Patients who have had knee surgery need the joint bent and straightened slowly for hours a day while they lie in bed. We make rehabilitation equipment and sell it through dealers to hospitals, which service it themselves with hand tools. We want a knee continuous passive motion device on its own wheeled cart. A nurse brings it to the side of the bed, sets it to the patient's leg without tools and leaves it running. It serves either leg.

The patient must be able to stop it at any moment, and a damaged lead must stop it too. If power fails, the leg must stay where it is. It is wiped with disinfectant daily and used indoors on level floors. It falls under IEC 60601-1 and takes a standard detachable mains cord (IEC 60320 C13).

We expect to build 1,200 a year, at a works cost of no more than €1,300. Our workshop saws, bends, welds, turns, mills and assembles. Moulders, foundries, sheet-metal shops, extruders, platers and electronics assemblers are within a day's drive.

| Need | Target or limit |
|---|---|
| Patient's leg | up to 22 kg (135 kg patient) |
| Thigh, hip to knee | 340 to 450 mm |
| Lower leg, knee to sole | 400 to 560 mm |
| Knee motion | 5° past straight to 110° bent |
| Fastest full bend and return | within 120 s |
| Supply | 230 V, 50 W |
| Beds served | 150 mm clear underneath, mattress top up to 700 mm |
| Store bay, device on its cart | 900 mm wide, 750 mm deep, 1,400 mm high |
| Total mass | up to 24 kg |
| Works cost | up to €1,300 |

## Design

**What the leg asks**

The leg weighs 22 × 9.81 = 216 N. It is heaviest to move when nearly straight, because a push along the bed then has little leverage on the knee. I estimate 380 N along the base up to 20° of bend, 200 N up to 50° and 150 N beyond. The same push becomes a large knee moment once the leg is bent, so the force limit has to fall as the knee bends.

**Decisions**

1. **Drive the leg from the base, not at the knee.** The shank and foot are about a third of the leg, with their centre some 0.25 m from the knee: 7.3 × 9.81 × 0.25 = 18 N m. A knee motor would need a large reducer and a brake on the moving cradle. One carriage in a low base, pushing a folding cradle against a fixed hip pivot, needs one small motor. The cost limit favours that too.

2. **A screw moves the carriage.** A 24 V gear motor gives 0.9 N m at 200 rpm. Through a toothed belt loop on a 16-tooth, 5 mm pitch pulley that is only 0.9 / 0.0127 = 71 N. A Tr12 × 3 screw at 42% efficiency gives 2π × 0.9 × 0.42 / 0.003 = 790 N, and 600 N is rated after slider friction. Its speed is 200 × 3 / 60 = 10 mm/s. Its 5° lead angle is below the friction angle, so it holds the leg without power or brake.

3. **The motor lies beside the beam.** Between the bearing block and the mains recess there are 78 mm, and the motor is 100 mm long. A short 1:1 belt joins it to the screw, and the motor plate slides 3 mm to tension it. One double-row angular contact bearing takes thrust both ways; the far end floats in a polymer bush.

4. **The beam is one extrusion.** It guides the carriage, carries both chassis plates and has ports for the end screws. The carriage is 75 mm long and travels 605 mm between two 5 mm buffers, which makes 690 mm of beam. At 1,200 a year one die pays; a welded channel would need its running faces machined. Acetal sliders run dry inside, and rubber lips close the slot.

5. **The cradle is steel tube over rod.** Tubes of 16 × 1.5 mm stand 254 mm apart and slide over 12.7 mm rod. The thigh adjusts by 130 mm and the calf by 200 mm, and at least 48 mm of rod stays in every tube. Knobs clamp them. The sliding tubes and rods are S355, chromed against disinfectant. A curved link on each side keeps the thigh bar close to the line of the femur.

6. **The knee hinge has its own stop.** A lug on each thigh eye meets the end of a groove in the calf eye at 15° past straight, whatever the thigh setting. A potentiometer on the near hinge reads the cradle's knee angle directly.

7. **Force falls with knee angle.** The drive trips at 600 N up to 20°, 330 N up to 50° and 190 N beyond, against needs of 380, 200 and 150 N. Comparators fed by the knee sensor set these steps without the controller. The controller also stops if encoder and knee sensor differ by 3°.

8. **Stopping doesn't depend on software.** The stop key on the hand control has two normally closed contacts. One carries the coil current of the motor relay; the other enables the motor bridge. A cut cord or pulled plug drops the relay, and only the start key restores it.

9. **The foot support folds.** An ear on each side of an aluminium bracket is clamped to a slotted disc and swings 138°, from folded to working positions. The foot plate turns 30° each way about a heel stud. The hand control docks behind it.

10. **The cart reaches over the bed from one side.** A central column would stand where the mattress is. Two uprights on the far side carry a cantilever arm instead, and the runners go under the bed. The runner tops are 136 mm up. The platform is at 790 mm, with its ribs down to 736 mm. Machine, leg and platform, about 35 kg, act 267 mm in front of the first head plate: 343 × 0.267 = 92 N m, or 60 MPa in the 29.9 mm arm.

11. **The top turns upright for storage.** Level, the machine is about 940 mm long and won't enter a 900 mm bay. It turns 90° on the arm, and a plunger locks both ends. In between, disc springs press a brake lining with 1,460 N. That gives 1,460 × (0.4 × 32 + 0.15 × 19) mm = 23 N m, against an estimated 15 N m from the machine's weight. With the machine turned for a left leg, some 80 N m bear on the plunger instead of the stop pin: 80 / 0.052 = 1,540 N, or 23 MPa in its pin. Under such a load the edge of the head plate lies in a groove of the pin, 0.4 mm deep, and the plunger can't be pulled until the top is lifted back to its stop.

**Making it, 1,200 a year**

- Cart frame: S235 tube, sawn or bent, notched by hole saw, welded and powder-coated. No tooling beyond jigs.
- Plates, lugs, discs and chassis: laser-cut, some folded.
- Pins, bosses and eyes: turned; the eyes and clevises are also milled.
- Bearing block: milled from 6061 bar. Sliders and hip bearing: milled acetal.
- Housings, dock and control shells: injection-moulded ABS. Their curved, drafted walls carry bosses and laps that formed sheet would need glued on.
- Slides: reamed after welding, which draws the bores in.
- Films, gasket and friction rubbers: die-cut.
- Bought: motor, screw set, belt, bearing, medical power supply, mains inlet, sensors, castors, plunger, knobs and polymer bushes.

**Leads**

Mains parts sit under their own moulded cover, apart from belt and low-voltage leads. The knee cord runs through the near handle and the hip end sensor's lead through the far one. Coiled cord follows the moving knee.

**Assembly and service**

1. Weld and coat cart and platform; fit castors, bushes and plunger; slide the top on the arm and set the brake springs.
2. Build the carriage round the nut and slide it into the beam with the screw.
3. Fit end sensors, bearing block, motor plate, pulleys, belt and end plate.
4. Fit supply and board to the foot chassis plate; screw both chassis plates under the beam; add handles and trays; wire and cover the mains parts.
5. Clamp the hip bow in its bearing and close the housing covers.
6. Pin the cradle together, set the knee sensor with the leg straight and close its cover; slide in the foot support and dock the control.
7. Set the machine on the platform's four cones and fix it from below with four knobs on spacers.

Four screws from below hold the foot cover; under it lie motor, belt and board. A screwdriver, hexagon keys and spanners are enough for these, so hospitals can service them with hand tools.

**Check against the brief**

| Need | Verdict |
|---|---|
| 22 kg leg | To be tested; trip forces exceed the estimated need at every step |
| Thigh 340–450 mm | Missed for short thighs: the cradle sets to 330–460 mm, but forces them when bent far |
| Lower leg 400–560 mm | Met: 377–577 mm |
| −5° to 110° | Missed on long legs and short thighs; −10° to 120° with a 375 mm thigh and a 467 mm lower leg |
| Bend and return in 120 s | Met: 492 mm each way, 98 s with a 375 mm thigh; 118 s even over the 590 mm that all settings span |
| 230 V, 50 W | Met if the supply's data sheet shows at least 76% efficiency: the motor takes at most 24 × 1.38 = 33 W, sensors and electronics about 24 × 0.2 = 5 W, and 38 / 50 = 76%. The C14 inlet takes the C13 cord |
| Beds | Met: 136 mm under the bed, 736 mm over the mattress; the mattress edge must stop short of the plunger's knob |
| Store bay | Met: about 881 × 659 mm with castors turned outward, 1,230 mm high, once the cradle is lowered and the foot support folded |
| Mass 24 kg | Met: 19 kg specified; adding up the parts gives about 21 kg |
| €1,300 | Not costed; one motor, metalwork without press tools and an unpowered cart serve it, but parts, moulds and labour must be priced before release |
| Either leg | Met on the cart by turning the machine: with the mattress at 700 mm, only about 30 mm of it is left beside the machine for the right leg, so a left leg is served from the bed's other side. Bolts would need a tool. The nurse undoes four knobs instead, lifts the machine, about 11 kg, by its handles and sets it on its cones end for end |
| Stop key, damaged lead, power failure | To be tested; relay and self-locking screw provide for them. Docked, the control is out of a lying patient's reach, so the patient must have it in hand before each start; how far its coiled cord reaches must be worked out |
| IEC 60601-1 | To be tested |
| Daily disinfectant | Not shown: ABS can crack and foam can soak it up. Shells and grips must be tested with the hospitals' agents, and their material changed if they fail |
| Hours of use a day | Not shown: the buyer must say how many hours and years; wear of nut, sliders and motor must then be worked out |

Weak spots, and what must change:

- On a long leg the foot support comes down to the beam. I estimate 98° for a 460 mm thigh with a 530 mm lower leg, and 78° with the calf drawn right out; tilting the ankle costs more. The controller must be told lower-leg length and ankle angle, since neither is sensed. Strut and pivot must be laid out anew, so that the foot support clears the beam up to 110° at every setting, whatever is entered; this may cost beam length or cradle height, and push, travel time and storage must then be worked out again.
- On a 330 mm thigh the cradle's knee comes an estimated 95 mm too near the hip at 120°. A femur can't give way, so the same layout must place the hip bearing where thighs from 340 mm bend unforced on the cart, with a mattress at 700 mm lying 90 mm below the machine. How much lower the mattress may lie must still be checked.
- With a leg on it the cart may tip toward the patient's hip on a slope of about 6°. It is moved only without the patient. I estimate that at full bend, with the lower leg and half the thigh on the cradle, the common centre of gravity is 890 mm up and 100 mm inside the wheels. With castors 680 mm apart it would be 80 mm, or 5°. They stand 720 mm apart, and the bay leaves only 19 mm more. That is too little margin over the 5° that IEC 60601-1 asks in use, and a larger share of the thigh would use it up. The new layout must bring the load nearer the cart's middle, and the slope must be worked out again with it.
- The machine can stand on its cones without its knobs. A bent leg then bears beyond the cones at the hip end and can tip it off, and it falls if the top is turned upright. Neither a prompt nor an interlock for the knobs is in the model yet. The platform needs a catch that locks the machine as it is set down, and a switch that keeps the drive off until it has locked.

The model that follows still has its strut and hip bearing as first drawn and lacks that catch and switch, which keeps it from any patient.

design.py (build123d, millimetres) builds the pieces and their assembly, and ends with product, the parts list, where each made piece names the folder of its shop programs. Part 1 of 4:

FILE: design.py
"""Knee continuous passive motion machine on its cart for bed use."""
from functools import cache
from itertools import accumulate
from math import acos, atan2, cos, degrees, dist, hypot, pi, radians, sin, sqrt, tan

from build123d import *


SIDES = (-1, 1)  # near, far
CLEAR = {3: 3.4, 4: 4.5, 5: 5.5, 6: 6.6}  # clearance holes
UP = (Align.CENTER, Align.CENTER, Align.MIN)

# ---- Cart
CART_D, CART_WALL = 30, 1.5
TRACK, RUNNER_L, RUNNER_Z = 720, 580, 121
CASTOR_Y, CROSS_Y, UPRIGHT_Y = 255, 72, 196
FISHMOUTH = 5  # a notched tube ends this far short of its mate's axis
CRANK_Z, CRANK_R, CRANK_A, UPRIGHT_TOP = 292, 60, 35, 746
CASTOR_BUSH_D, CASTOR_BUSH_L, CASTOR_H, CASTOR_TRAIL, WHEEL_D, WHEEL_W, TYRE_T = 16, 28, 100, 30, 75, 24, 9
CASTOR_TURN = (200, 235, 238, 190)
TOP_Z, TOP_Y = 790, -90
PLATFORM_L, PLATFORM_W, PLATFORM_T, PLATFORM_LIP, PLATFORM_R = 516, 206, 1.5, 8, 1.5
BOLT_X, BOLT_Y, KNOB_DROP = 240, 80, 10  # four M6 knobs hold the machine, on spacers that keep them below ribs and braces
CONE_D, CONE_TIP, CONE_LAND, CONE_SPIGOT, CONE_BORE = 16, 12, 1.5, 10, 7  # cones on the platform find its holes
TILT_Z, TILT = 760, 90  # the top turns upright about a cantilever arm; boring bar, bush and press ram pass under the platform's lips
HEAD_T, ARM_WALL, ARM_D, ARM_Y0, ARM_Y1, ARM_PIN_D = 4, 3, 29.9, -110, UPRIGHT_Y + 22, 6
HEAD_Y = UPRIGHT_Y - CART_D / 2 - HEAD_T
LINING_D, LINING_BORE, LINING_T = 80, 44, 4  # friction brake of the top
SLEEVE_D, SLEEVE_WALL, SLEEVE_Y0, SLEEVE_Y1, SLEEVE_SEAT_D, SLEEVE_SEAT_L = 38, 2.5, -112, HEAD_Y - LINING_T, 34, 25
ARM_NUT_D, ARM_NUT_L, ARM_NUT_THREAD, ARM_PIN_AT, KEY_PIN_D, KEY_PIN_R, KEY_PIN_DEPTH = 23.9, 38, 16, 30, 4, 8.5, 8.5
ARM_PIN_Y = ARM_Y0 + ARM_PIN_AT
BRAKE_WASHER_D, BRAKE_WASHER_T, BRAKE_WASHER_Y, SPRINGS_L = 42, 4, SLEEVE_Y0 - 2, 4.9  # the disc springs are 6.2 long when free
RIB_T, RIB_L, RIB_END, RIB_YS, BRACE_DEPTH = 3, 454, 10, (-104, -10), 16
INDEX_T, STOP_R, STOP_A, STOP_D, STOP_L, STOP_HOLE = 8, 68, 225, 12, 26, 11.97
LATCH_R, LATCH_D, LATCH_M, LATCH_L, LATCH_TRAVEL, LATCH_GROOVE_D = 52, 10, 16, 26, 8, 9.2  # index plunger M16 x 1.5
INDEX_Y = SLEEVE_Y1 - INDEX_T

# ---- Base; x toward the hip, z from its underside
PARTING, WALL, DRAFT = 27, 3, 1.5
FOOT_TOP, HIP_TOP = 63, 63
FOOT_CAMBER, HIP_CAMBER = (1, 0, 140, 9), (0, 265, 175, 17)  # the crown falls along x (0) or y (1): its summit, a distance and the fall there
# Half outlines of the covers: rim x, y; crown x, y; fullness of the shoulder between them
FOOT_ROWS = [(-452, 0, -436, 0, 4), (-456, 60, -439, 59, 4), (-464, 115, -445, 110, 4), (-469, 143, -449, 132, 4),
             (-465, 158, -446, 141, 4), (-450, 165, -436, 145, 4), (-390, 170, -387, 149, 4), (-320, 163, -324, 140, 4),
             (-260, 149, -272, 125, 3.6), (-216, 137, -245, 113, 3), (-200, 129, -237, 106, 2.8), (-194, 113, -234, 98, 2.7),
             (-200, 88, -240, 84, 2.6), (-220, 58, -256, 65, 2.5), (-250, 36, -276, 48, 2.6), (-285, 25, -297, 36, 2.8),
             (-318, 21, -320, 30, 3), (-332, 14, -339, 20, 3), (-337, 0, -346, 0, 3)]
HIP_ROWS = [(338, 0, 346, 0, 3), (333, 14, 339, 20, 3), (319, 21, 320, 29, 3), (280, 22, 282, 31, 3), (244, 24, 252, 34, 3),
            (220, 35, 234, 44, 3.2), (205, 57, 223, 62, 3.5), (196, 90, 214, 88, 4), (197, 121, 215, 108, 4), (210, 135, 223, 116, 4),
            (240, 138, 246, 117, 3.8), (300, 124, 298, 103, 3.5), (365, 100, 356, 81, 3.3), (424, 75, 410, 58, 3.2),
            (454, 53, 435, 40, 3), (466, 26, 444, 20, 3), (468, 0, 446, 0, 3)]
FOOT_TRAY_RIM = [r[:2] for r in FOOT_ROWS[:15]] + [(-259, 0)]
HIP_TRAY_RIM = [(229, 0)] + [r[:2] for r in HIP_ROWS[5:]]
LEVELS = (0, 0.07, 0.14, 0.21, 0.28, 0.35, 0.42, 0.49, 0.56, 0.64, 0.72, 0.79, 0.85, 0.9, 0.935, 0.96, 0.978, 0.991, 1)  # sections of a shell, rim to crown
TRAY_EDGE = 6
LAP_IN, LAP_T, LAP_H, LAP_PLAY, LAP_END = 1.55, 1.35, 2.5, 0.2, -266  # the foot cover laps over a tongue of its tray
DRAINS, DRAIN_D = [(-291, 0), (-350, 0)], 5  # under the beam and just beyond its foot end
LOBE_AT, LOBE_A, LOBE_B, LOBE_H = (403, 44), 53, 82, 20
PILLAR_Z = 32  # cover screws go in from below
FOOT_PILLARS = [(-435, -136), (-396, 72), (-283, -122), (-283, 122)]
HIP_PILLARS = [(x, s * y) for x, y in ((275, 98), (385, 52)) for s in SIDES]
FOOT_PADS = [(x, s * y) for x, y in ((-350, 142), (-288, 46)) for s in SIDES]
HIP_PADS = [(x, s * y) for x, y in ((300, 66), (405, 22)) for s in SIDES]
FEET = [(x, s * y) for x, y in ((-405, 135), (345, 72)) for s in SIDES]
RECESS_X, RECESS_YS, RECESS_H, PANEL_T = -418, ((-104, 58), (74, 190)), 24.3, 2
INLET_Y, INLET_Z, INLET_W, INLET_H = -30, 13, 27.5, 19.8  # IEC 60320 C14 cut-out
SWITCH_Y, SWITCH_W, SWITCH_H = 35, 19.2, 13
FUSE_YS, FUSE_D, FUSE_FLATS, FUSE_PLAY, FUSE_THREAD, FUSE_NUT_H = (-4, 14), 12, 10.8, 0.2, 9, 3  # two flats keep each holder from turning
HOOD_XS, HOOD_HALF, HOOD_TOP, HOOD_WALL, HOOD_EAR_T = (-419, -379.5), 50, 40, 2, 2.4  # the cover of the mains parts
HOOD_SCREWS = [(HOOD_XS[1] + 5, s * 22) for s in SIDES]
CLIP_X, CLIP_YS = -406, (-18, 32)  # the low-voltage harness is clipped to its roof, away from the belt
DECK_Z, DECK_T = 6, 3  # steel chassis plates
DECK_TOP = DECK_Z + DECK_T
NUT_6_HOLE, NUT_4_HOLE, STANDOFF_HOLE, EARTH_HOLE = CLINCH_HOLES = (8.7, 5.4, 4.2, 4)  # for clinch nuts, standoffs and the earth stud
SOCKET_X, SOCKET_Y, SOCKET_TAB_W, SOCKET_TAB_TOP, SOCKET_HOLE = -222, -84, 26, 38, 12.2
SOCKET_REACH = 19  # its barrel passes the wall, so that the ring of the plug stands outside
CORD_Y = -88
SUPPLY_AT, SUPPLY_L, SUPPLY_W, SUPPLY_H = (-352, -94), 99, 82, 30
SUPPLY_HOLES = [(SUPPLY_AT[0] + a * 37, SUPPLY_AT[1] + b * 31) for a in SIDES for b in SIDES]
BOARD_AT, BOARD_L, BOARD_W, BOARD_T, BOARD_Z = (-358, 126), 96, 56, 1.6, 16
BOARD_HOLES = [(a * (BOARD_L / 2 - 5), b * (BOARD_W / 2 - 5)) for a in SIDES for b in SIDES]
BOARD_POSTS = [(BOARD_AT[0] + x, BOARD_AT[1] + y) for x, y in BOARD_HOLES]
BOARD_PLUGS = {"supply": (-32, -19), "control": (-11.5, -21), "sensor": (5.5, -21), "encoder": (19.5, -21), "motor": (32, -19), "ends": (-43.5, -8)}
EARTH_AT = (-372, -40)
HANDLE_D, HANDLE_WALL, HANDLE_Y, HANDLE_Z, HANDLE_XS, HANDLE_END = 20, 2, 120, 26, (-232, 224), 14
RIVET_NUT_D = 7
GRIP_D, GRIP_WALL, GRIP_L = 28, 3.97, 238

# ---- Beam and drive
BEAM_L, BEAM_HALF, BEAM_TOP, NECK_HALF, NECK_Z, SLOT_HALF = 652, 32, 57, 18.5, 45.6, 9
BEAM_TAIL, LIP_TAIL = 38, 5  # beam and lips run on under the hip cover
BEAM_END = BEAM_L / 2 + BEAM_TAIL
AXIS_Z, PORT_Y, PORT_D, PORT_THREAD, BEAM_THREAD = 27, 26, 4.2, 15, 9
SLIDER_L, SLIDER_W, SLIDER_H, SLIDER_PLAY, SLIDER_THREAD, SLIDER_BORE = 20, 40, 30, 0.3, 19, 14
NUT_L, NUT_PLAY, CHEEK_T, CHEEK_W, CHEEK_H, CHEEK_TAB = 24, 0.5, 5, 39, 29, 20
CHEEK_RELIEF = 1.5  # beside the carriage plate the cheeks lie this far under the sliders' tops, so that only acetal runs on the beam's roof
NUT_H, NUT_FLOAT = 27, 0.8  # the nut floats under the carriage plate, which stops it turning
BEAM_SCREWS = [(x, s * 24.4) for x in (-308, -274, 250, 350) for s in SIDES]
END_SENSOR_XS, END_SENSOR_Z = (-298, 335), 19  # in the beam's far wall, where they see the edges of the nut's cheeks
END_SENSOR_D, END_SENSOR_L, END_SENSOR_FACE, END_SENSOR_SEAT, END_SENSOR_SEAT_D, END_SENSOR_NUT_H = 8, 22, 20.6, 29, 16, 4  # M8 x 1
BUFFER_D, BUFFER_BORE, BUFFER_T = 28, 18, 5  # a slider meets one at each end of the beam
SLIDER_SCREW_Y, CARRIAGE_W, CARRIAGE_T, CARRIAGE_LEAD = 10.2, 29, 3, 39  # the carriage's middle lies this far ahead of its pivot
CHEEK_X = (NUT_L + NUT_PLAY + CHEEK_T) / 2
SLIDER_X = CHEEK_X + (CHEEK_T + SLIDER_L) / 2 + 0.25
CARRIAGE_L = 2 * SLIDER_X + SLIDER_L
FIN_T, FIN_R, PIVOT_BOSS_D, PIVOT_BOSS_L, PIVOT_BORE = 5, 11.5, 16, 28, 8.02
SCREW_D, SCREW_LEAD, JOURNAL_D = 12, 3, 8
BLOCK_T, BLOCK_W, BLOCK_H, BEARING_D, BEARING_W, BLOCK_BORE = 14, 64, 35, 22, 11, 17
MOTOR_Y, MOTOR_RISE, MOTOR_PLATE_T, BELT_TAKE_UP, END_PLATE_T = 72.5, 1.5, 4, 3, 5
MOTOR_SCREWS = [(a * 9.9, b * 9.9) for a in SIDES for b in SIDES]
BLOCK_X = -BEAM_L / 2 - BLOCK_T
PULLEY_X, PULLEY_D, PULLEY_L, BELT_W = BLOCK_X - 5.5, 24.3, 21, 9

# ---- Cradle
HALF, TUBE_D, TUBE_WALL, ROD_D = 127, 16, 1.5, 12.7
KNEE, CALF_A, THIGH_A, HIP = (280, 264), 8, -20.3, (434, PARTING)
CALF_END, CALF_KNOB, ANKLE, ROD_L, ROD_TIP = 286, 265, 400, 280, 7  # along the calf, from the knee
STRUT_AT, STRUT_A, STRUT_L, STRUT_R, STRUT_LUG, LUG_T = 230, 30, 233, 45, 22, 4
STRUT_WALL = 2
STRUT_LUG_Y = PIVOT_BOSS_L / 2 + 1.2
HANGER = (-108, -17)
THIGH_DROP, THIGH_BEND, THIGH_R, THIGH_END, THIGH_LINK, THIGH_KNOB = 56, 55, 40, 240, 182, 227
THIGH_SLIDE, CALF_SLIDE = (-45, 85), (-90, 110)  # femur 330 to 460, tibia 380 to 580
BOW_START, BOW_CORNER, BOW_HALF, BOW_R = 107, 351, 90, 25
BAR_LINK, BAR_END = 191, 199
LINK_L, LINK_RISE, LINK_T, LINK_WIDTHS = 138, 30, 3, (21, 18, 14)
EYE_D, EYE_T, EYE_GAP, EYE_NECK_D, EYE_NECK, EYE_COLLAR, EYE_END, EYE_RELIEF = 28, 9, 0.25, 12, 19, 22, 37, 14.6
CALF_EYE_BORE, THIGH_EYE_BORE = 12, 9
KNEE_TRAVEL = (-15, 135)  # a lug on each thigh eye runs in a groove of the calf eye, whose end is the stop in extension
LUG_R, LUG_W, LUG_ARC, LUG_H, GROOVE_W, GROOVE_DEPTH = 10.2, 4, 30, 3.6, 4.5, 3.5
SPIGOT_D = TUBE_D - 2 * TUBE_WALL - 0.1
CLEVIS_L, CLEVIS_END, CLEVIS_W, CLEVIS_FLAT, CLEVIS_SLOT, CLEVIS_DEPTH, CLEVIS_BORE = 17, 32, 14, 6, 5.3, 11, 6.02
BOSS_D, BOSS_PILOT, BOSS_SEAT, KNOB_BOSS_L, LINK_BOSS_L = 10, 8, 6.8, 8, 5.2
BOSS_SHOULDER = TUBE_D / 2 - BOSS_SEAT
SLIDE_BORE, SLIDE_MOUTH, CALF_REAM, THIGH_REAM, ROD_EDGE, VENT_D = 13.1, 14.3, 180, 80, 1, 3  # the slides are reamed after welding
STRUT_VENTS = (-60, 60)
SADDLE_L, SADDLE_W, SADDLE_CAP_H, SADDLE_BORE, SADDLE_SEAT_D, SADDLE_SEAT = 60, 34, 9, 12.9, 8, 2.2
SADDLE_SCREWS = [(a * 11.5, b * 20) for a in SIDES for b in SIDES]
BOW_PIN_D, BOW_WASHER_T = 3, 1
BOW_PIN_Y = SADDLE_L / 2 + BOW_WASHER_T + BOW_PIN_D / 2 + 0.4

# ---- Knee sensor; z outward from the cover's rim
SENSOR_RIM, SENSOR_H, SENSOR_WALL = HALF + 1, 36, 2
SENSOR_ROWS = [(-52, 0, -22, 0, 2.2), (-50, 7, -21, 5, 2.2), (-42, 12.5, -18, 9, 2.3), (-25, 18.5, -12, 13.5, 3), (-4, 23, -1, 17.5, 5),
               (12, 21, 10, 16, 5.5), (21.5, 11.5, 17, 8.5, 5.5), (24, 0, 19, 0, 5.5)]
NOSE_SCREW, NOSE_Z, NOSE_X, POST = (-34, 0), 19, -27, (13.5, -7)
GUIDE_PIN, GUIDE_HOLE, POT_LUG_R = (-13.5, 7), 2.98, 7.6
POT_MID = 60  # the knee's angle at the middle of the sensor's track; the near knee pin is pressed in with its set screw turned so far
POT_TRIM = 12  # the sensor's body turns this far each way under its nut, to set 3.5 V with the leg straight
SENSOR_BASE_Z, SENSOR_BASE_T, POST_L, POT_PLATE_T = EYE_T - 1, 3, 12, 1.5
POST_TOP = SENSOR_BASE_Z + SENSOR_BASE_T + POST_L
POT_PLATE_Z = POST_TOP - 2
SENSOR_CORD, SENSOR_CORD_D = (-20, 15), 3.5  # x and z of the cord's outlet
OUTLET_D, OUTLET_SEAT_D, OUTLET_Y, OUTLET_WALL, OUTLET_BARB = 6, 9.4, -17.5, 2.2, 0.7  # a closed hole between two flat seats
CLAMP_BAND, CLAMP_W, CLAMP_REACH = 0.8, 7, 6  # the cord is clamped to the steel base
CORD_SCREW = (SENSOR_CORD[0] + CLAMP_REACH, -4.5)

# ---- Foot support; from the ankle pivot, x toward the toes, the sole faces -z
DISC_D, DISC_T, DISC_Y, CLAMP_R, CLAMP_A, ANKLE_SWING = 62, 3, 111, 21, 41, 138
SHEET_T, SHEET_R, EAR_Y, BRACKET_TOP, FACET, BAND = 3, 4, DISC_Y - 1, 73, 18, (-14, 58)
EAR_TOP, TOP_HALF, STUD_HOLE, DOCK_SINK = 51, 88, 5.96, 6.8
ANKLE_BOSS_D, ANKLE_THREAD, ROD_SOCKET = 12, 8, 8.4
PAD_T, PAD_HOLE, HEEL_SPACER_AF = 0.5, 16, 10  # rubber between foot plate and bracket
HEEL_X, TONGUE_R, FOOT_SWING, SOLE_Z = -12, 120, 30, BRACKET_TOP - 2 * SHEET_T - PAD_T
DOCK_Z, DOCK_TOP, DOCK_FLOOR, HEEL_TOP, DOCK_SCREWS = SOLE_Z + SHEET_T, 96, 2.6, 83, [(140, 0), (190, 0)]
CATCH_X, CATCH_TOP, BARB, BARB_A = 86, 103, 0.45, 30
CONTROL_PLAN = [(44, 36, 12), (112, 36, 20), (140, 45, 20), (211, 45, 8)]  # x, half width, corner radius
CONTROL_Z, CONTROL_SEAM, KEYS_Z, DISPLAY_Z, DISPLAY_STEP, CONTROL_WALL = 86, 98, 121, 130, 142, 2.3
BOOT_Y = -10
CASE_SCREWS = [(x, s * 24, z) for x, z in ((53, 104), (200, 114)) for s in SIDES]
KEYS = [(x, s * 11) for x in (66, 83, 100) for s in SIDES] + [(118, 0)]  # the last two are start and stop
KEY_BOARD_X, KEY_BOARD_L, KEY_BOARD_W, KEY_BOARD_Z = 95, 70, 60, KEYS_Z - 11.3
KEY_BOARD_SCREWS = [(x, s * 25) for x in (70, 124) for s in SIDES]
LCD_X, LCD_Z, WINDOW = 170, DISPLAY_Z - 10.2, (17, 65)
LCD_SCREWS = [(LCD_X + a * 15.5, b * 37.5) for a in SIDES for b in SIDES]
KEY_BOARD_PLUGS = {"cord": (-14, 0), "display": (31, 0)}
KEY_HOLE, KEY_FILM_T, WINDOW_T = 13, 0.2, 0.5
GUARD_XS, GUARD_H, RIDGE_XS, RIDGE_Y, RIDGE_H = (111, 135), 5, (145, 204), 39.6, 2
GASKET_T, GASKET_GAP, CORD_HOLE = 2, 1.35, 9  # foam between the shells
FRONT_RIM = CONTROL_SEAM + GASKET_GAP


# ---- Where the links stand
def polar(r, a, at=(0, 0)):
    return at[0] + r * cos(radians(a)), at[1] + r * sin(radians(a))


def bearing_of(a, b):
    return degrees(atan2(b[1] - a[1], b[0] - a[0]))


def on_link(origin, angle, p):
    """The point p of a link that stands at origin and rises by angle."""
    return polar(p[1], angle + 90, polar(p[0], angle, origin))


STRUT_ORIGIN = polar(-STRUT_L, CALF_A + STRUT_A, polar(-STRUT_AT, CALF_A, KNEE))
PIVOT = polar(-STRUT_LUG, CALF_A + STRUT_A, STRUT_ORIGIN)
THIGH_PIVOT = on_link(KNEE, CALF_A, HANGER)
LINK_LOW = on_link(THIGH_PIVOT, THIGH_A, (THIGH_LINK, -THIGH_DROP))
SPAN = dist(KNEE, LINK_LOW)
BAR_A = bearing_of(KNEE, LINK_LOW) + degrees(acos((BAR_LINK**2 + SPAN**2 - LINK_L**2) / (2 * BAR_LINK * SPAN)))
LINK_HIGH = polar(BAR_LINK, BAR_A, KNEE)
ANKLE_AT = polar(-ANKLE, CALF_A, KNEE)
BOW_AXIS = polar(dist(THIGH_PIVOT, HIP), bearing_of(THIGH_PIVOT, HIP) - THIGH_A)
CLAMP_AT = polar(CLAMP_R, CLAMP_A + CALF_A)

UPRIGHT_PATH = [(0, 0, FISHMOUTH), (0, 0, CRANK_Z - RUNNER_Z), ((UPRIGHT_TOP - CRANK_Z) * tan(radians(CRANK_A)), 0, UPRIGHT_TOP - RUNNER_Z)]
STRUT_PATH = [(STRUT_L - 4, -HALF, 0), (0, -HALF, 0), (0, HALF, 0), (STRUT_L - 4, HALF, 0)]
THIGH_PATH = [(CLEVIS_L * cos(radians(THIGH_BEND)), 0, -CLEVIS_L * sin(radians(THIGH_BEND))),
              (THIGH_DROP / tan(radians(THIGH_BEND)), 0, -THIGH_DROP), (THIGH_END, 0, -THIGH_DROP)]
BOW_PATH = [(x, s * y, z) for s in SIDES
            for x, y, z in [(BOW_START, HALF, -THIGH_DROP), (BOW_CORNER, HALF, -THIGH_DROP), (BOW_AXIS[0], BOW_HALF, BOW_AXIS[1])][::-s]]

# ---- Turned outlines, radius and height
PIVOT_PIN_GRIP, THIGH_PIN_GRIP = 2 * (STRUT_LUG_Y + LUG_T) + 0.3, CLEVIS_W + 0.3
KNEE_PIN_D, KNEE_PIN_GRIP, KNEE_PIN_L, KNEE_HEAD_D, KNEE_HEAD_H, POT_BORE = 9.03, 2 * EYE_T + 1.1, 24.2, 16, 6, 15
KNEE_RUN_D, KNEE_RUN_L, KNEE_GROOVE_D = 9.98, EYE_T + 1 + EYE_GAP, 8.6  # runs in the bush; its shoulder seats on the thigh eye
KNEE_TIP_D, KNEE_TIP_L = 8.6, 3  # knurled, for the cap
KNEE_SET_Z = KNEE_HEAD_H / 2 + 0.5
CAP_D, CAP_H, CAP_BORE, CAP_DEPTH, CAP_RECESS_D, CAP_RECESS = 26, 7, 8.52, 5.4, 18, 2.3
ANKLE_NECK = HALF - ROD_D / 2 - DISC_Y + 4.2
ANKLE_BOSS = [(0, 0), (3.7, 0), (4, 0.3), (4, 4.2), (ANKLE_BOSS_D / 2, 4.2), (ANKLE_BOSS_D / 2, ANKLE_NECK), (3, ANKLE_NECK),
              (3, ANKLE_NECK + 7.5), (2.5, ANKLE_NECK + 8), (0, ANKLE_NECK + 8)]


# ---- Shared shapes
def aim(at, way, x=None):
    """A place whose z points along way."""
    return Plane(at, x_dir=x, z_dir=way).location


def outline(points, plane=Plane.XY):
    return plane * Face(Wire.make_polygon(points))


def lathe(points):
    """A half section for revolving about z."""
    return outline(points, Plane.XZ)


def rounded(corners):
    """A polygon from rows of x, y and corner radius."""
    turn = sum(a[0] * b[1] - a[1] * b[0] for a, b in zip(corners, corners[1:] + corners[:1]))
    points = corners if turn > 0 else corners[::-1]
    edges, ends = [], []
    for a, b, c in zip(points[-1:] + points, points, points[1:] + points[:1]):
        corner = Vector(b[:2])
        u, v = (corner - Vector(a[:2])).normalized(), (Vector(c[:2]) - corner).normalized()
        cut = b[2] * tan(radians(u.get_angle(v)) / 2)
        ends.append((corner - u * cut, corner + v * cut, u))
    for (start, end, u), following in zip(ends, ends[1:] + ends[:1]):
        edges += [Edge.make_tangent_arc(start, u, end)] if (end - start).length > 1e-6 else []
        edges.append(Edge.make_line(end, following[0]))
    return Face(Wire(edges))


def both_sides(half):
    return half + [(x, -y, r) for x, y, r in reversed(half) if y]


def peg(at, d, length, way=(0, 0, 1), draft=0.0):
    """A round pin or hole that narrows by draft toward its tip."""
    plane = Plane(at, z_dir=way)
    return Solid.make_cone(d / 2, d / 2 - length * tan(radians(draft)), length, plane) if draft else Solid.make_cylinder(d / 2, length, plane)


def bent(path, radius, d, wall=0.0):
    """Rod or tube along the corners of path."""
    p = [Vector(v) for v in path]
    edges, last = [], p[0]
    for a, b, c in zip(p, p[1:], p[2:]):
        u, v = (b - a).normalized(), (c - b).normalized()
        cut = radius * tan(radians(u.get_angle(v)) / 2)
        edges += [Edge.make_line(last, b - u * cut), Edge.make_tangent_arc(b - u * cut, u, b + v * cut)]
        last = b + v * cut
    start = Plane(p[0], z_dir=p[1] - p[0])
    section = Face(Wire.make_circle(d / 2, start), [Wire.make_circle(d / 2 - wall, start)] if wall else [])
    return Solid.sweep(section, Wire([*edges, Edge.make_line(last, p[-1])]))


def straight_tube(d, wall, length, plane):
    with BuildPart() as part:
        with BuildSketch(plane):
            Circle(d / 2)
            Circle(d / 2 - wall, mode=Mode.SUBTRACT)
        extrude(amount=length)
    return part.part


def half_outline(points, steps):
    ways = [Vector(0, points[1].Y / steps[1]), Vector(0, -points[-2].Y / (1 - steps[-2]))]
    return Edge.make_spline(points, ways, parameters=steps, scale=False)


def open_outline(points, steps):
    """Both halves of an outline as one spline, open by a hair at its outer end."""
    if abs(points[0].X) > abs(points[-1].X):
        points, steps = points[::-1], [1 - s for s in steps[::-1]]
    half, way = points[:-1] + [points[-1] + Vector(0, 1)], Vector(0, -points[-2].Y / (1 - steps[-2]))
    return Edge.make_spline([Vector(p.X, -p.Y, p.Z) for p in half[:0:-1]] + half, [way, way], parameters=[-s for s in steps[:0:-1]] + steps, scale=False)


def inward(rim):
    """Spacing and inward normals of a half outline that runs clockwise from the centre line back to it."""
    run = [0, *accumulate(sqrt(dist(a, b)) for a, b in zip(rim, rim[1:]))]
    ways = [Vector(0, 1)] + [((Vector(b) - Vector(a)).normalized() + (Vector(c) - Vector(b)).normalized()).normalized()
                             for a, b, c in zip(rim, rim[1:], rim[2:])] + [Vector(0, -1)]
    return [s / run[-1] for s in run], [Vector(w.Y, -w.X) for w in ways]


def fall(camber, point):
    """How far a cambered crown lies under its summit."""
    axis, summit, distance, drop = camber
    return drop * ((tuple(point)[axis] - summit) / distance) ** 2


def pillow(rows, z0, z1, wall=0.0, camber=None):
    """A smooth shell body from its rim at z0 to its crown at z1; with wall, the room inside it."""
    steps, normals = inward([r[:2] for r in rows])
    way = 1 if z1 > z0 else -1
    low, high = z0 - way * bool(wall), z1 - way * wall
    rings = []
    for level in LEVELS:
        points = []
        for (x, y, cx, cy, n), normal in zip(rows, normals):
            share = (1 - (1 - (0.992 * level) ** n) ** (1 / n)) / (1 - (1 - 0.992**n) ** (1 / n))
            rim = Vector(x, y) + normal * (wall + level * abs(high - low) * tan(radians(DRAFT)))
            point = rim + (Vector(cx, cy) + normal * wall / 3 - rim) * share
            points.append(point + Vector(0, 0, low + level * (high - low + (0.4 - fall(camber, point) if camber else 0))))
        rings.append(points)
    if not camber:
        return Solid.make_loft([Wire([half, half.mirror(Plane.XZ)]) for half in (half_outline(ring, steps) for ring in rings)])
    rim, *middle, crown, lid = (open_outline(ring, steps) for ring in [*rings, [Vector(p.X, p.Y, high + 5) for p in rings[-1]]])
    side = Shell.make_loft([Wire([edge]) for edge in (rim, *middle, crown)]).face()
    seam = side.edges().sort_by(SortBy.LENGTH)[0]
    rim_end, crown_end, lid_end = (Edge.make_line(edge @ 0, edge @ 1) for edge in (rim, crown, lid))
    ruled = [Face.make_surface_from_curves(a, b) for a, b in ((seam, seam.mirror(Plane.XZ)), (crown, lid), (crown_end, lid_end))]
    body = Solid(Shell([side, *ruled, Face(Wire([rim, rim_end])), Face(Wire([lid, lid_end]))])).fix()
    axis, summit = camber[:2]
    along, across = (Vector(1, 0), Vector(0, 1))[axis], (Vector(0, 1), Vector(1, 0))[axis]
    ends = [along * (summit + s * 230) - across * 500 for s in SIDES]
    depth = Vector(0, 0, fall(camber, ends[0]))
    a, b = (p + Vector(0, 0, high) - depth for p in ends)
    sky = Wire([Edge.make_bezier(a, (a + b) / 2 + depth * 2, b), *Wire.make_polygon([b, b + depth * 3, a + depth * 3, a], close=False).edges()])
    return body.cut(Solid.extrude(Face(sky), across * 1000))


def tray_rows(rim):
    return [(x, y, x + n.X * TRAY_EDGE, y + n.Y * TRAY_EDGE, 7) for (x, y), n in zip(rim, inward(rim)[1])]


def notch(at, d, length, way, opens):
    """A half-round way through a wall, flared toward the side (1 up, -1 down) on which the shell is open."""
    r, flare = d / 2, radians(3)
    a, b = r * cos(flare), -opens * r * sin(flare)
    wide = a + 3 * tan(flare)
    rim = Wire([Edge.make_three_point_arc((-a, b), (0, -opens * r), (a, b)),
                *Wire.make_polygon([(a, b), (wide, b + 3 * opens), (-wide, b + 3 * opens), (-a, b)], close=False).edges()])
    return Solid.extrude(Plane(at, x_dir=Vector(0, 0, 1).cross(Vector(way)), z_dir=way) * Face(rim), Vector(way) * length)


def along_x(points, x0, x1):
    return Solid.extrude(outline(points, Plane.YZ.offset(x0)), (x1 - x0, 0, 0))


def moulding(skin, hollow):
    with BuildPart() as part:
        add(skin)
        add(hollow, mode=Mode.SUBTRACT)
    return part.part


def plate(sketch, thickness):
    """A flat piece from its outline, standing on z = 0."""
    with BuildPart() as part:
        extrude(sketch, amount=thickness, dir=(0, 0, 1))
    return part.part


def turned(profile):
    with BuildPart() as part:
        revolve(lathe(profile), Axis.Z)
    return part.part


def bush_profile(bore, d, length, edge=0.4):
    return [(bore / 2, 0), (d / 2 - edge, 0), (d / 2, edge), (d / 2, length - edge), (d / 2 - edge, length), (bore / 2, length)]


# ======== Cart
def make_runner():
    with BuildPart() as part:
        add(straight_tube(CART_D, CART_WALL, RUNNER_L, Plane.XZ.offset(-RUNNER_L / 2)))
        add([peg((0, s * CASTOR_Y, 0), CASTOR_BUSH_D + 0.1, CART_D, (0, 0, -1)) for s in SIDES], mode=Mode.SUBTRACT)
    return part.part


def make_cross_tube():
    with BuildPart() as part:
        add(straight_tube(CART_D, CART_WALL, TRACK - 2 * FISHMOUTH, Plane.YZ.offset(FISHMOUTH - TRACK / 2)))
        add([peg((s * TRACK / 2, -CART_D, 0), CART_D, 2 * CART_D, (0, 1, 0)) for s in SIDES], mode=Mode.SUBTRACT)
        add(peg((0, 0, 0), 4, CART_D, (0, 0, -1)), mode=Mode.SUBTRACT)  # weld vent
    return part.part


def make_upright():
    with BuildPart() as part:
        add(bent(UPRIGHT_PATH, CRANK_R, CART_D, CART_WALL))
        add(peg((0, -CART_D, 0), CART_D, 2 * CART_D, (0, 1, 0)), mode=Mode.SUBTRACT)
    return part.part


def make_castor_bush():  # M10 for the castor's stem
    return turned(bush_profile(10, CASTOR_BUSH_D, CASTOR_BUSH_L))


def make_head_plate():
    play = 0.2
    slack = degrees(play / STOP_R)
    with BuildSketch() as sketch:
        add(rounded([(-86, -56, 8), (-40, -82, 30), (40, -82, 30), (86, -56, 8), (58, 12, 8), (-58, 12, 8)]))
        Circle(LINING_D / 2 + 1)
        Circle(CART_D / 2 + 0.1, mode=Mode.SUBTRACT)
        with Locations(polar(LATCH_R, -90), polar(LATCH_R, TILT - 90)):
            Circle(LATCH_D / 2 + 0.25, mode=Mode.SUBTRACT)
        SlotArc(Edge.make_circle(STOP_R, start_angle=STOP_A + slack, end_angle=STOP_A + TILT - slack), STOP_D + 2 * play, mode=Mode.SUBTRACT)
    return plate(sketch.sketch, HEAD_T)


def make_arm():
    with BuildPart() as part:
        add(straight_tube(ARM_D, ARM_WALL - (CART_D - ARM_D) / 2, ARM_Y1 - ARM_Y0, Plane.XZ.offset(-ARM_Y1)))
        add(peg((-CART_D, ARM_PIN_Y, 0), ARM_PIN_D, 2 * CART_D, (1, 0, 0)), mode=Mode.SUBTRACT)
    return part.part


def make_arm_nut():  # pinned in the arm; it takes the screw of the brake
    with BuildPart() as part:
        revolve(lathe(bush_profile(0, ARM_NUT_D, ARM_NUT_L, 0.5)), Axis.Z)
        add([peg((0, 0, ARM_NUT_L), 10, ARM_NUT_THREAD, (0, 0, -1)), peg((0, 0, ARM_NUT_L), 8.5, ARM_NUT_THREAD + 5, (0, 0, -1))], mode=Mode.SUBTRACT)
        add(aim((0, KEY_PIN_R, ARM_NUT_L), (0, 0, -1)) * turned([(0, 0), (KEY_PIN_D / 2, 0), (KEY_PIN_D / 2, KEY_PIN_DEPTH + 1), (0, KEY_PIN_DEPTH + 2.2)]), mode=Mode.SUBTRACT)
        add(peg((-CART_D / 2, 0, ARM_NUT_L - ARM_PIN_AT), ARM_PIN_D, CART_D, (1, 0, 0)), mode=Mode.SUBTRACT)
    return part.part


def make_brake_washer():  # keyed to the arm, so that tilting can't turn its screw
    with BuildSketch() as sketch:
        Circle(BRAKE_WASHER_D / 2)
        Circle(5.25, mode=Mode.SUBTRACT)
        SlotCenterPoint((0, KEY_PIN_R / 2), (0, KEY_PIN_R), KEY_PIN_D + 0.4, mode=Mode.SUBTRACT)
    return plate(sketch.sketch, BRAKE_WASHER_T)


def make_cart_spacer():  # projection-welded to the platform
    return turned([(CONE_BORE / 2, -PLATFORM_T), (CONE_SPIGOT / 2, -PLATFORM_T), (CONE_SPIGOT / 2, 0), (CONE_D / 2, 0), (CONE_D / 2, CONE_LAND),
                   (CONE_TIP / 2, DECK_Z), (CONE_BORE / 2, DECK_Z)])


def make_sleeve():
    with BuildPart() as part:
        add(straight_tube(SLEEVE_D, SLEEVE_WALL, SLEEVE_Y1 - SLEEVE_Y0, Plane.XZ.offset(-SLEEVE_Y1)))
        add([peg((0, y, 0), SLEEVE_SEAT_D, SLEEVE_SEAT_L, (0, -s, 0)) for y, s in zip((SLEEVE_Y0, SLEEVE_Y1), SIDES)], mode=Mode.SUBTRACT)
    return part.part


def make_platform_rib():
    top = TOP_Z - PLATFORM_T - TILT_Z
    with BuildSketch() as sketch:
        add(rounded([(-RIB_L / 2, top, 0), (-RIB_L / 2, top - RIB_END, 0), (-35, -24, 60), (35, -24, 60), (RIB_L / 2, top - RIB_END, 0), (RIB_L / 2, top, 0)]))
        Circle(SLEEVE_D / 2 + 0.1, mode=Mode.SUBTRACT)
    return plate(sketch.sketch, RIB_T)


def make_platform_brace():  # carries the pull of the knobs across to the ribs
    w, end = PLATFORM_W / 2 - PLATFORM_T - PLATFORM_R, PLATFORM_T - PLATFORM_LIP
    return plate(rounded([(-w, 0, 0), (-w, end, 2), (-w / 3, -BRACE_DEPTH, 60), (w / 3, -BRACE_DEPTH, 60), (w, end, 2), (w, 0, 0)]), RIB_T)


def make_index_arm():
    with BuildSketch() as sketch:
        add(rounded([(-37, 14, 0), (-69, -61, 13), (-10, -68, 13), (16, -68, 13), (38, -12, 0)]))
        Circle(LINING_D / 2 + 1)
        Circle(SLEEVE_D / 2 + 0.15, mode=Mode.SUBTRACT)
        with Locations((0, -LATCH_R)):
            Circle(LATCH_M / 2, mode=Mode.SUBTRACT)  # M16 x 1.5 for the plunger
        with Locations(polar(STOP_R, STOP_A)):
            Circle(STOP_HOLE / 2, mode=Mode.SUBTRACT)
    return plate(sketch.sketch, INDEX_T)


def make_platform():
    w, t, r = PLATFORM_W / 2, PLATFORM_T, PLATFORM_R
    section = rounded([(-w, -PLATFORM_LIP, 0), (-w, 0, r + t), (w, 0, r + t), (w, -PLATFORM_LIP, 0),
                       (w - t, -PLATFORM_LIP, 0), (w - t, -t, r), (t - w, -t, r), (t - w, -PLATFORM_LIP, 0)])
    with BuildPart() as part:
        extrude(Plane.YZ * section, amount=PLATFORM_L / 2, both=True)
        with GridLocations(2 * BOLT_X, 2 * BOLT_Y, 2, 2):
            Hole(CONE_SPIGOT / 2 + 0.1)
    return part.part


# ======== Base
def beam_section():
    half_in, floor, roof = SLIDER_W / 2 + SLIDER_PLAY, AXIS_Z - SLIDER_H / 2, AXIS_Z + SLIDER_H / 2 + 2 * SLIDER_PLAY
    with BuildSketch() as sketch:
        with BuildLine():
            Polyline((0, floor), (0, DECK_TOP), (28.5, DECK_TOP))
            ThreePointArc((28.5, DECK_TOP), (BEAM_HALF, AXIS_Z - 3), (25, NECK_Z))
            Polyline((25, NECK_Z), (NECK_HALF, NECK_Z), (NECK_HALF, BEAM_TOP - 1), (NECK_HALF - 1, BEAM_TOP), (SLOT_HALF, BEAM_TOP),
                     (SLOT_HALF, BEAM_TOP - 2.5), (NECK_HALF - 2.8, BEAM_TOP - 2.5), (NECK_HALF - 2.8, roof), (half_in, roof), (half_in, floor), (0, floor))
        make_face()
        with Locations((PORT_Y, AXIS_Z)):
            Circle(PORT_D / 2, mode=Mode.SUBTRACT)
        mirror(about=Plane.YZ)
    return sketch.face()


def make_beam():
    with BuildPart() as part:
        extrude(Plane.YZ.offset(-BEAM_L / 2) * beam_section(), amount=BEAM_L + BEAM_TAIL, dir=(1, 0, 0))
        with Locations((BEAM_END, 0, NECK_Z)):
            Box(2 * BEAM_TAIL, 2 * BEAM_HALF, BEAM_TOP, align=UP, mode=Mode.SUBTRACT)
        add([peg((x, s * PORT_Y, AXIS_Z), 5, PORT_THREAD, (-e, 0, 0)) for e, x in zip(SIDES, (-BEAM_L / 2, BEAM_END)) for s in SIDES], mode=Mode.SUBTRACT)
        add([peg((x, y, DECK_TOP), 4, BEAM_THREAD) for x, y in BEAM_SCREWS], mode=Mode.SUBTRACT)
        add([peg((x, y, DECK_TOP), 3.3, BEAM_THREAD + 2.5) for x, y in BEAM_SCREWS], mode=Mode.SUBTRACT)
        add([peg((x, 0, END_SENSOR_Z), END_SENSOR_D, BEAM_HALF, (0, 1, 0)) for x in END_SENSOR_XS], mode=Mode.SUBTRACT)
        add([peg((x, END_SENSOR_SEAT, END_SENSOR_Z), END_SENSOR_SEAT_D, BEAM_HALF, (0, 1, 0)) for x in END_SENSOR_XS], mode=Mode.SUBTRACT)
    return part.part


LIP_SECTION = [(0.1, 1.7), (0.1, 2.7), (SLOT_HALF, 3), (17, 2), (17, 0), (SLOT_HALF, 0), (SLOT_HALF, -2.5),
               (14, -2.5), (14, -4.3), (SLOT_HALF - 2, -4.3), (SLOT_HALF - 2, 1.7)]
LIP_L = BEAM_L + LIP_TAIL


def make_slot_lip():  # the thin flaps close the slot, and the fin bends them aside as it passes
    with BuildPart() as part:
        extrude(outline(LIP_SECTION, Plane.YZ), amount=LIP_L / 2, both=True)
    return part.part


def make_handle():
    span = HANDLE_XS[1] - HANDLE_XS[0]
    with BuildPart() as part:
        add(straight_tube(HANDLE_D, HANDLE_WALL, span + 2 * HANDLE_END, Plane.YZ.offset(-span / 2 - HANDLE_END)))
        add([peg((s * span / 2, 0, 0), RIVET_NUT_D, HANDLE_D, (0, 0, -1)) for s in SIDES], mode=Mode.SUBTRACT)
    return part.part


def make_foam_grip():
    return straight_tube(GRIP_D, GRIP_WALL, GRIP_L, Plane.YZ.offset(-GRIP_L / 2))


def deck_holes(end):
    """Holes that both chassis plates have, at the foot end (-1) or the hip end (1): x, y, diameter and whether it is tapped."""
    pillars, pads = (FOOT_PILLARS[1:], FOOT_PADS) if end < 0 else (HIP_PILLARS, HIP_PADS)
    return ([(x, y, CLEAR[4], False) for x, y in BEAM_SCREWS if x * end > 0] + [(x, y, 18, False) for x, y in pillars]
            + [(end * BOLT_X, s * BOLT_Y, NUT_6_HOLE, False) for s in SIDES] + [(x, y, 3, True) for x, y in pads]
            + [(HANDLE_XS[end > 0], s * HANDLE_Y, CLEAR[5], False) for s in SIDES])


FOOT_DECK_HOLES = (deck_holes(-1) + [(x, y, CLEAR[3], False) for x, y in SUPPLY_HOLES] + [(x, y, STANDOFF_HOLE, False) for x, y in BOARD_POSTS]
                   + [(*EARTH_AT, EARTH_HOLE, False)] + [(x, y, 3, True) for x, y in HOOD_SCREWS])
HIP_DECK_HOLES = deck_holes(1) + [(HIP[0] + x, y, NUT_4_HOLE, False) for x, y in SADDLE_SCREWS]
TAB_ROOT = SOCKET_X - DECK_T  # where the bend of the socket's tab begins


def foot_deck_outline():
    with BuildSketch() as sketch:
        add(rounded(both_sides([(-384, 48, 4), (-410, 48, 4), (-410, 156, 6), (-315, 154, 40), (-222, 129, 5), (-222, 104, 2),
                                (TAB_ROOT, 100, 0), (TAB_ROOT, 69, 0), (-266, 34, 10)])))
        with Locations((BOARD_AT[0], BOARD_AT[1] - 14)):
            RectangleRounded(66, 36, 8, mode=Mode.SUBTRACT)
        with Locations(SUPPLY_AT):
            RectangleRounded(56, 60, 8, mode=Mode.SUBTRACT)
    return sketch.sketch


def make_foot_chassis():
    x, t = SOCKET_X, DECK_T
    tab = rounded([(TAB_ROOT - 1, 0, 0), (x + t, 0, 2 * t), (x + t, SOCKET_TAB_TOP - DECK_Z, 0), (x, SOCKET_TAB_TOP - DECK_Z, 0), (x, t, t), (TAB_ROOT - 1, t, 0)])
    with BuildPart() as part:
        extrude(foot_deck_outline(), amount=t)
        extrude(Plane.XZ.offset(-SOCKET_Y) * tab, amount=SOCKET_TAB_W / 2, both=True)
        add([peg((hx, hy, 0), d, t) for hx, hy, d, _ in FOOT_DECK_HOLES], mode=Mode.SUBTRACT)
        add(peg((x, SOCKET_Y, PARTING - DECK_Z), SOCKET_HOLE, t, (1, 0, 0)), mode=Mode.SUBTRACT)
    return part.part


def make_hip_chassis():
    with BuildSketch() as sketch:
        add(rounded(both_sides([(240, 36, 10), (212, 80, 20), (212, 127, 6), (245, 129, 20), (300, 113, 40), (400, 72, 40), (453, 30, 8)])))
        with Locations((288, 0)):
            RectangleRounded(56, 44, 10, mode=Mode.SUBTRACT)
        for x, y, d, _ in HIP_DECK_HOLES:
            with Locations((x, y)):
                Circle(d / 2, mode=Mode.SUBTRACT)
    return plate(sketch.sketch, DECK_T)


def wall_ways(end, opens):
    """Ways through the rim for the handles, the cords, the hip bow and the beam."""
    x = end * 185
    ways = [notch((x, s * HANDLE_Y, HANDLE_Z), HANDLE_D + 0.6, 60, (end, 0, 0), opens) for s in SIDES]
    if end < 0:
        ways.append(notch((x, SOCKET_Y, PARTING), 13, 32, (-1, 0, 0), opens))
    else:
        ways.append(notch((x, CORD_Y, PARTING), 8, 22, (1, 0, 0), opens))
        ways += [notch((HIP[0], s * 50, PARTING), ROD_D + 1.5, 32, (0, s, 0), opens) for s in SIDES]
    w = BEAM_HALF + 0.8
    if opens < 0:
        half = [(w + 1.2, PARTING - 2), (w, 38), (27, NECK_Z + 1)] + [(17, NECK_Z + 1), (15, NECK_Z + 3)] * (end > 0)  # the carriage passes under the hip cover
        section = half + [(-y, z) for y, z in reversed(half)]
        return ways + [along_x(section, *sorted((x, end * 352)))]
    section = [(-w, DECK_TOP - 0.5), (w, DECK_TOP - 0.5), (w + 1.1, PARTING + 2), (-w - 1.1, PARTING + 2)]
    return ways + [along_x(section, *sorted((x, end * (270 if end < 0 else 239))))]


def cover_shapes(rows, top, camber, pillars, end):
    """The outside of a cover, and all that is hollow in it."""
    bosses = [peg((x, y, top), 9, top - PILLAR_Z, (0, 0, -1), 1) - peg((x, y, PILLAR_Z - 1), 3.5, top - PILLAR_Z + 2, draft=0.5) for x, y in pillars]
    return pillow(rows, PARTING, top, 0, camber), pillow(rows, PARTING, top, WALL, camber).cut(*bosses).fuse(*wall_ways(end, -1))

def tray_shapes(rim, pillars, pads, end):
    """The outside of a tray with the pockets of its screws, and all that is hollow in it."""
    rows = tray_rows(rim)
    pockets = [peg((x, y, -1), 10, PILLAR_Z - WALL + 1, draft=1) for x, y in pillars] + [peg((x, y, -1), 9.5, DECK_Z - WALL + 1, draft=3) for x, y in pads]
    posts = [peg((x, y, 1), 15, PILLAR_Z - 1, draft=1) for x, y in pillars] + [peg((x, y, 1), 14, DECK_Z - 1, draft=3) for x, y in pads]
    holes = ([peg((x, y, PILLAR_Z + 1), 4.6, WALL + 2, (0, 0, -1)) for x, y in pillars] + [peg((x, y, DECK_Z + 1), 4, WALL + 2, (0, 0, -1)) for x, y in pads]
             + [peg((end * BOLT_X, s * BOLT_Y, -1), CONE_D + 1, WALL + 2) for s in SIDES])
    stubs = [peg((x, y, PARTING - 1), 15 - 2 * (PARTING - 2) * tan(radians(1)), PILLAR_Z - PARTING + 1, draft=1) for x, y in pillars]
    skin = pillow(rows, PARTING, 0).fuse(*stubs).cut(*pockets)
    return skin, pillow(rows, PARTING, 0, WALL).cut(*posts).fuse(*wall_ways(end, 1), *holes)


def foot_rim(inset, z0, z1, taper):
    """A slab inside the foot housing's rim, round the mains parts and the supply; it narrows by taper toward z1."""
    steps, normals = inward(FOOT_TRAY_RIM)
    halves = [half_outline([Vector(*p, z) + n * d for p, n in zip(FOOT_TRAY_RIM, normals)], steps) for z, d in ((z0, inset), (z1, inset + taper))]
    return Solid.make_loft([Wire([half, half.mirror(Plane.XZ)]) for half in halves], ruled=True)


def beyond(x):
    return Solid.make_box(200, 400, 60, Plane((x, -200, 0)))


@cache
def foot_cover_shapes():
    skin, hollow = cover_shapes(FOOT_ROWS, FOOT_TOP, FOOT_CAMBER, FOOT_PILLARS, -1)
    return skin, hollow.fuse(foot_rim(LAP_IN - LAP_PLAY, PARTING - 0.5, PARTING + LAP_H + 0.4, 0.15).cut(beyond(LAP_END + 1.5)))


@cache
def hip_cover_shapes():
    return cover_shapes(HIP_ROWS, HIP_TOP, HIP_CAMBER, HIP_PILLARS, 1)


def recesses():
    """The hollows under the foot end; the mains inlet sits in the first."""
    return [Solid.make_loft([Wire.make_polygon([(x, y0 - g, -3), (x, y1 + g, -3), (x, y1 + g - 0.6, RECESS_H + g), (x, y0 - g + 0.6, RECESS_H + g)])
                             for x, g in ((RECESS_X - 60, 0.7), (RECESS_X, 0))], ruled=True) for y0, y1 in RECESS_YS]


def fuse_section(play=0.0):
    with BuildSketch() as sketch:
        Circle((FUSE_D + play) / 2)
        Rectangle(FUSE_FLATS + play, 2 * FUSE_D, mode=Mode.INTERSECT)
    return sketch.face()


def panel_windows():
    boxes = [Solid.make_box(PANEL_T + 3, w, h, Plane((RECESS_X - 1, y - w / 2, INLET_Z - h / 2))) for y, w, h in ((INLET_Y, INLET_W, INLET_H), (SWITCH_Y, SWITCH_W, SWITCH_H))]
    return boxes + [Solid.extrude(Plane.YZ.offset(RECESS_X - 1) * Pos(y, INLET_Z) * fuse_section(FUSE_PLAY), (PANEL_T + 3, 0, 0)) for y in FUSE_YS]


@cache
def foot_tray_shapes():
    skin, hollow = tray_shapes(FOOT_TRAY_RIM, FOOT_PILLARS, FOOT_PADS, -1)
    walls = [drafted(outline([(RECESS_X - 70, y0 - 4, 1), (RECESS_X + PANEL_T + 0.25, y0 - 3, 1), (RECESS_X + PANEL_T + 0.25, y1 + 3, 1), (RECESS_X - 70, y1 + 4, 1)]), PARTING + 1, 1)
             for y0, y1 in RECESS_YS]
    low, high = PARTING - 0.5, PARTING + LAP_H
    tongue = foot_rim(LAP_IN, low, high, 0.1).cut(foot_rim(LAP_IN + LAP_T, low - 1, high + 1, -0.15), beyond(LAP_END))
    return skin.fuse(tongue), hollow.cut(*walls).fuse(*[peg((x, y, -1), DRAIN_D, WALL + 2) for x, y in DRAINS])


def lobe(side, inset=0.0):
    """One of the domed outriggers at the hip end."""
    rings = [Wire([Edge.make_ellipse((LOBE_A - inset) * f, (LOBE_B - inset) * f, Plane((LOBE_AT[0], side * LOBE_AT[1], z)))])
             for f, z in ((1, -bool(inset)), (0.985, 0.28 * (LOBE_H - inset)), (0.93, 0.53 * (LOBE_H - inset)), (0.8, 0.73 * (LOBE_H - inset)),
                          (0.6, 0.86 * (LOBE_H - inset)), (0.38, 0.94 * (LOBE_H - inset)), (0.15, LOBE_H - inset))]
    return Solid.make_loft(rings)


@cache
def hip_tray_shapes():
    skin, hollow = tray_shapes(HIP_TRAY_RIM, HIP_PILLARS, HIP_PADS, 1)
    inner = pillow(tray_rows(HIP_TRAY_RIM), PARTING, -WALL / 2 - 1, WALL / 2)
    return skin.fuse(*[lobe(s).cut(lobe(s, WALL)).cut(inner) for s in SIDES]), hollow


def make_foot_cover():
    return moulding(*foot_cover_shapes())


def make_hip_cover():
    return moulding(*hip_cover_shapes())


def make_foot_tray():
    with BuildPart() as part:
        add(moulding(*foot_tray_shapes()))
        add([*recesses(), *panel_windows()], mode=Mode.SUBTRACT)
    return part.part


def make_hip_tray():
    return moulding(*hip_tray_shapes())


@cache
def mains_cover_shapes():
    """A hood that stands on the chassis and reaches over the roof of the recess."""
    (x0, x1), w, half = HOOD_XS, HOOD_WALL, HOOD_HALF

    def box(xa, xb, ya, yb, z0, z1, radius, draft):
        return drafted(Plane.XY.offset(z0) * rounded([(xa, ya, radius), (xb, ya, radius), (xb, yb, radius), (xa, yb, radius)]), z1 - z0, draft)

    with BuildPart() as skin:
        add(box(x0, x1, -half, half, DECK_TOP, HOOD_TOP, 3, 1))
        fillet(skin.edges().group_by(Axis.Z)[-1], 2)
        add([box(x1 - 1, x + 4.5, y - 5, y + 5, DECK_TOP, DECK_TOP + HOOD_EAR_T, 2, 2) for x, y in HOOD_SCREWS])
    low = DECK_TOP - 1
    ways = [box(x0 - 4, RECESS_X + PANEL_T + 1.5, -half - 4, half + 4, low, PARTING + 0.3, 0, 3),  # over the panel
            box(x0 + 2, -402, -half - 3, 6 - half, low, 34, 0, 3),  # the leads to the supply
            box(x1 - 5, x1 + 2, -38, -29, low, 16, 0, 3)]  # the earth lead
    room = box(x0 + w, x1 - w, w - half, half - w, low, HOOD_TOP - w, 1.5, 1).fuse(*ways)
    return skin.part, Compound([room, *[peg((x, y, low), CLEAR[3], HOOD_EAR_T + 2) for x, y in HOOD_SCREWS]])


def make_mains_cover():  # keeps drips, the drive and the low-voltage leads off the mains parts
    return moulding(*mains_cover_shapes())


def board(length, width, holes, d):
    with BuildSketch() as sketch:
        RectangleRounded(length, width, 2)
        with Locations(holes):
            Circle(d / 2, mode=Mode.SUBTRACT)
    return plate(sketch.sketch, BOARD_T)


def make_main_board():
    return board(BOARD_L, BOARD_W, BOARD_HOLES, 3.2)


# ======== Drive
def make_bearing_block():
    with BuildPart() as part:
        Box(BLOCK_W, BLOCK_H, BLOCK_T, align=UP)
        Hole(BLOCK_BORE / 2)
        with GridLocations(2 * PORT_Y, 0, 2, 1):
            Hole(CLEAR[5] / 2)
        add(peg((0, 0, BLOCK_T), BEARING_D, BEARING_W, (0, 0, -1)), mode=Mode.SUBTRACT)  # seat of a 30/8 bearing
        chamfer(part.edges().filter_by(GeomType.CIRCLE).sort_by(SortBy.RADIUS)[-2:].sort_by(Axis.Z)[-1], 0.4)
    return part.part


def make_motor_plate():
    with BuildSketch() as sketch:
        near, far = BLOCK_W / 2 + BELT_TAKE_UP, MOTOR_Y + 19
        with Locations(((near - far) / 2, 0)):
            RectangleRounded(near + far, BLOCK_H, 4)
        Circle(BLOCK_BORE / 2, mode=Mode.SUBTRACT)
        with GridLocations(2 * PORT_Y, 0, 2, 1):
            SlotCenterToCenter(BELT_TAKE_UP, CLEAR[5], mode=Mode.SUBTRACT)  # the plate slides to tension the belt
        with Locations((-MOTOR_Y, MOTOR_RISE)):
            Circle(11.1, mode=Mode.SUBTRACT)
            with Locations(MOTOR_SCREWS):
                Circle(1.6, mode=Mode.SUBTRACT)
    return plate(sketch.sketch, MOTOR_PLATE_T)


def make_end_plate():
    with BuildSketch() as sketch:
        RectangleRounded(BLOCK_W, BLOCK_H, 6)
        Circle(5, mode=Mode.SUBTRACT)
        with GridLocations(2 * PORT_Y, 0, 2, 1):
            Circle(CLEAR[5] / 2, mode=Mode.SUBTRACT)
    return plate(sketch.sketch, END_PLATE_T)


def make_slider():
    with BuildPart() as part:
        Box(SLIDER_L, SLIDER_W, SLIDER_H)
        add(peg((-SLIDER_L, 0, 0), SLIDER_BORE, 2 * SLIDER_L, (1, 0, 0)), mode=Mode.SUBTRACT)
        add([peg((0, s * SLIDER_SCREW_Y, SLIDER_H / 2), 4, SLIDER_THREAD, (0, 0, -1)) for s in SIDES], mode=Mode.SUBTRACT)
        with GridLocations(0, 2 * SLIDER_SCREW_Y, 1, 2):
            Hole(1.65)
    return part.part


def make_carriage_plate():
    with BuildSketch() as sketch:
        RectangleRounded(CARRIAGE_L, CARRIAGE_W, 3)
        with GridLocations(2 * SLIDER_X, 2 * SLIDER_SCREW_Y, 2, 2):
            Circle(CLEAR[4] / 2, mode=Mode.SUBTRACT)
        with GridLocations(2 * CHEEK_X, 0, 2, 1):
            Rectangle(CHEEK_T + 0.2, CHEEK_TAB + 0.2, mode=Mode.SUBTRACT)
    return plate(sketch.sketch, CARRIAGE_T)


def make_nut_cheek():  # takes the thrust of the nut into the carriage, and is the target of an end sensor
    top, half = SLIDER_H / 2, CHEEK_W / 2
    with BuildSketch() as sketch:
        add(rounded([(-half, top - CHEEK_RELIEF, 1), (-half, top - CHEEK_H, 2), (half, top - CHEEK_H, 2), (half, top - CHEEK_RELIEF, 1)]))
        with Locations((0, top)):
            Rectangle(CARRIAGE_W, 2 * CHEEK_RELIEF, align=(Align.CENTER, Align.MAX))
            Rectangle(CHEEK_TAB, 2 * CARRIAGE_T)
        Circle(SCREW_D / 2 + 1, mode=Mode.SUBTRACT)
    return plate(sketch.sketch, CHEEK_T)


def make_carriage_fin():
    foot, lips = AXIS_Z + SLIDER_H / 2 + CARRIAGE_T - PIVOT[1], BEAM_TOP - PIVOT[1]
    heel, toe = CARRIAGE_LEAD - CARRIAGE_L / 2, CARRIAGE_LEAD + NUT_L / 2
    with BuildSketch() as sketch:
        add(rounded([(heel, foot, 0), (toe, foot, 0), (toe - 4, lips, 4), (22, lips, 6), (*polar(FIN_R, 27), 0), (*polar(FIN_R, 171), 0), (-13, lips - 1, 3)]))
        Circle(FIN_R)
        Circle(PIVOT_BOSS_D / 2 + 0.1, mode=Mode.SUBTRACT)
    return plate(sketch.sketch, FIN_T)


def make_pivot_boss():
    return turned(bush_profile(10, PIVOT_BOSS_D, PIVOT_BOSS_L))


def pin_profile(d, grip, head, groove):
    """A headed pin with the groove of an E-clip; its head bears on z = 0, and a long one keeps its centre hole."""
    r = d / 2 - 0.02
    return [(0, 2), (head / 2 - 1, 2), (head / 2, 1), (head / 2, 0), (r, 0), (r, -grip), (groove / 2, -grip), (groove / 2, -grip - 0.75),
            (r, -grip - 0.75), (r, -grip - 2.1), (r - 0.4, -grip - 2.5)] + ([(1.15, -grip - 2.5), (0, -grip - 0.5)] if grip > 3 * d else [(0, -grip - 2.5)])


PIVOT_PIN, THIGH_PIN = (8, PIVOT_PIN_GRIP, 13, 6), (6, THIGH_PIN_GRIP, 10, 5)


def make_pivot_pin():
    return turned(pin_profile(*PIVOT_PIN))


def make_thigh_pin():
    return turned(pin_profile(*THIGH_PIN))


# ======== Cradle
def slide_bore(mouth, way, depth):
    """The reamed length of a slide, with its lead-in."""
    r, lead = SLIDE_BORE / 2, (SLIDE_MOUTH - SLIDE_BORE) / 2
    return aim(mouth, way) * turned([(0, 0), (r + lead, 0), (r, lead), (r, depth), (0, depth)])


def make_calf_tube():
    with BuildPart() as part:
        add(straight_tube(TUBE_D, TUBE_WALL, CALF_END - EYE_COLLAR, Plane.YZ.offset(-CALF_END)))
        add([peg((-CALF_KNOB, 0, 0), BOSS_PILOT + 0.1, TUBE_D), slide_bore((-CALF_END, 0, 0), (1, 0, 0), CALF_REAM)], mode=Mode.SUBTRACT)
    return part.part


STRUT_NOTCH = (cos(radians(STRUT_A)), 0, -sin(radians(STRUT_A)))  # the calf tubes' direction, seen from the strut
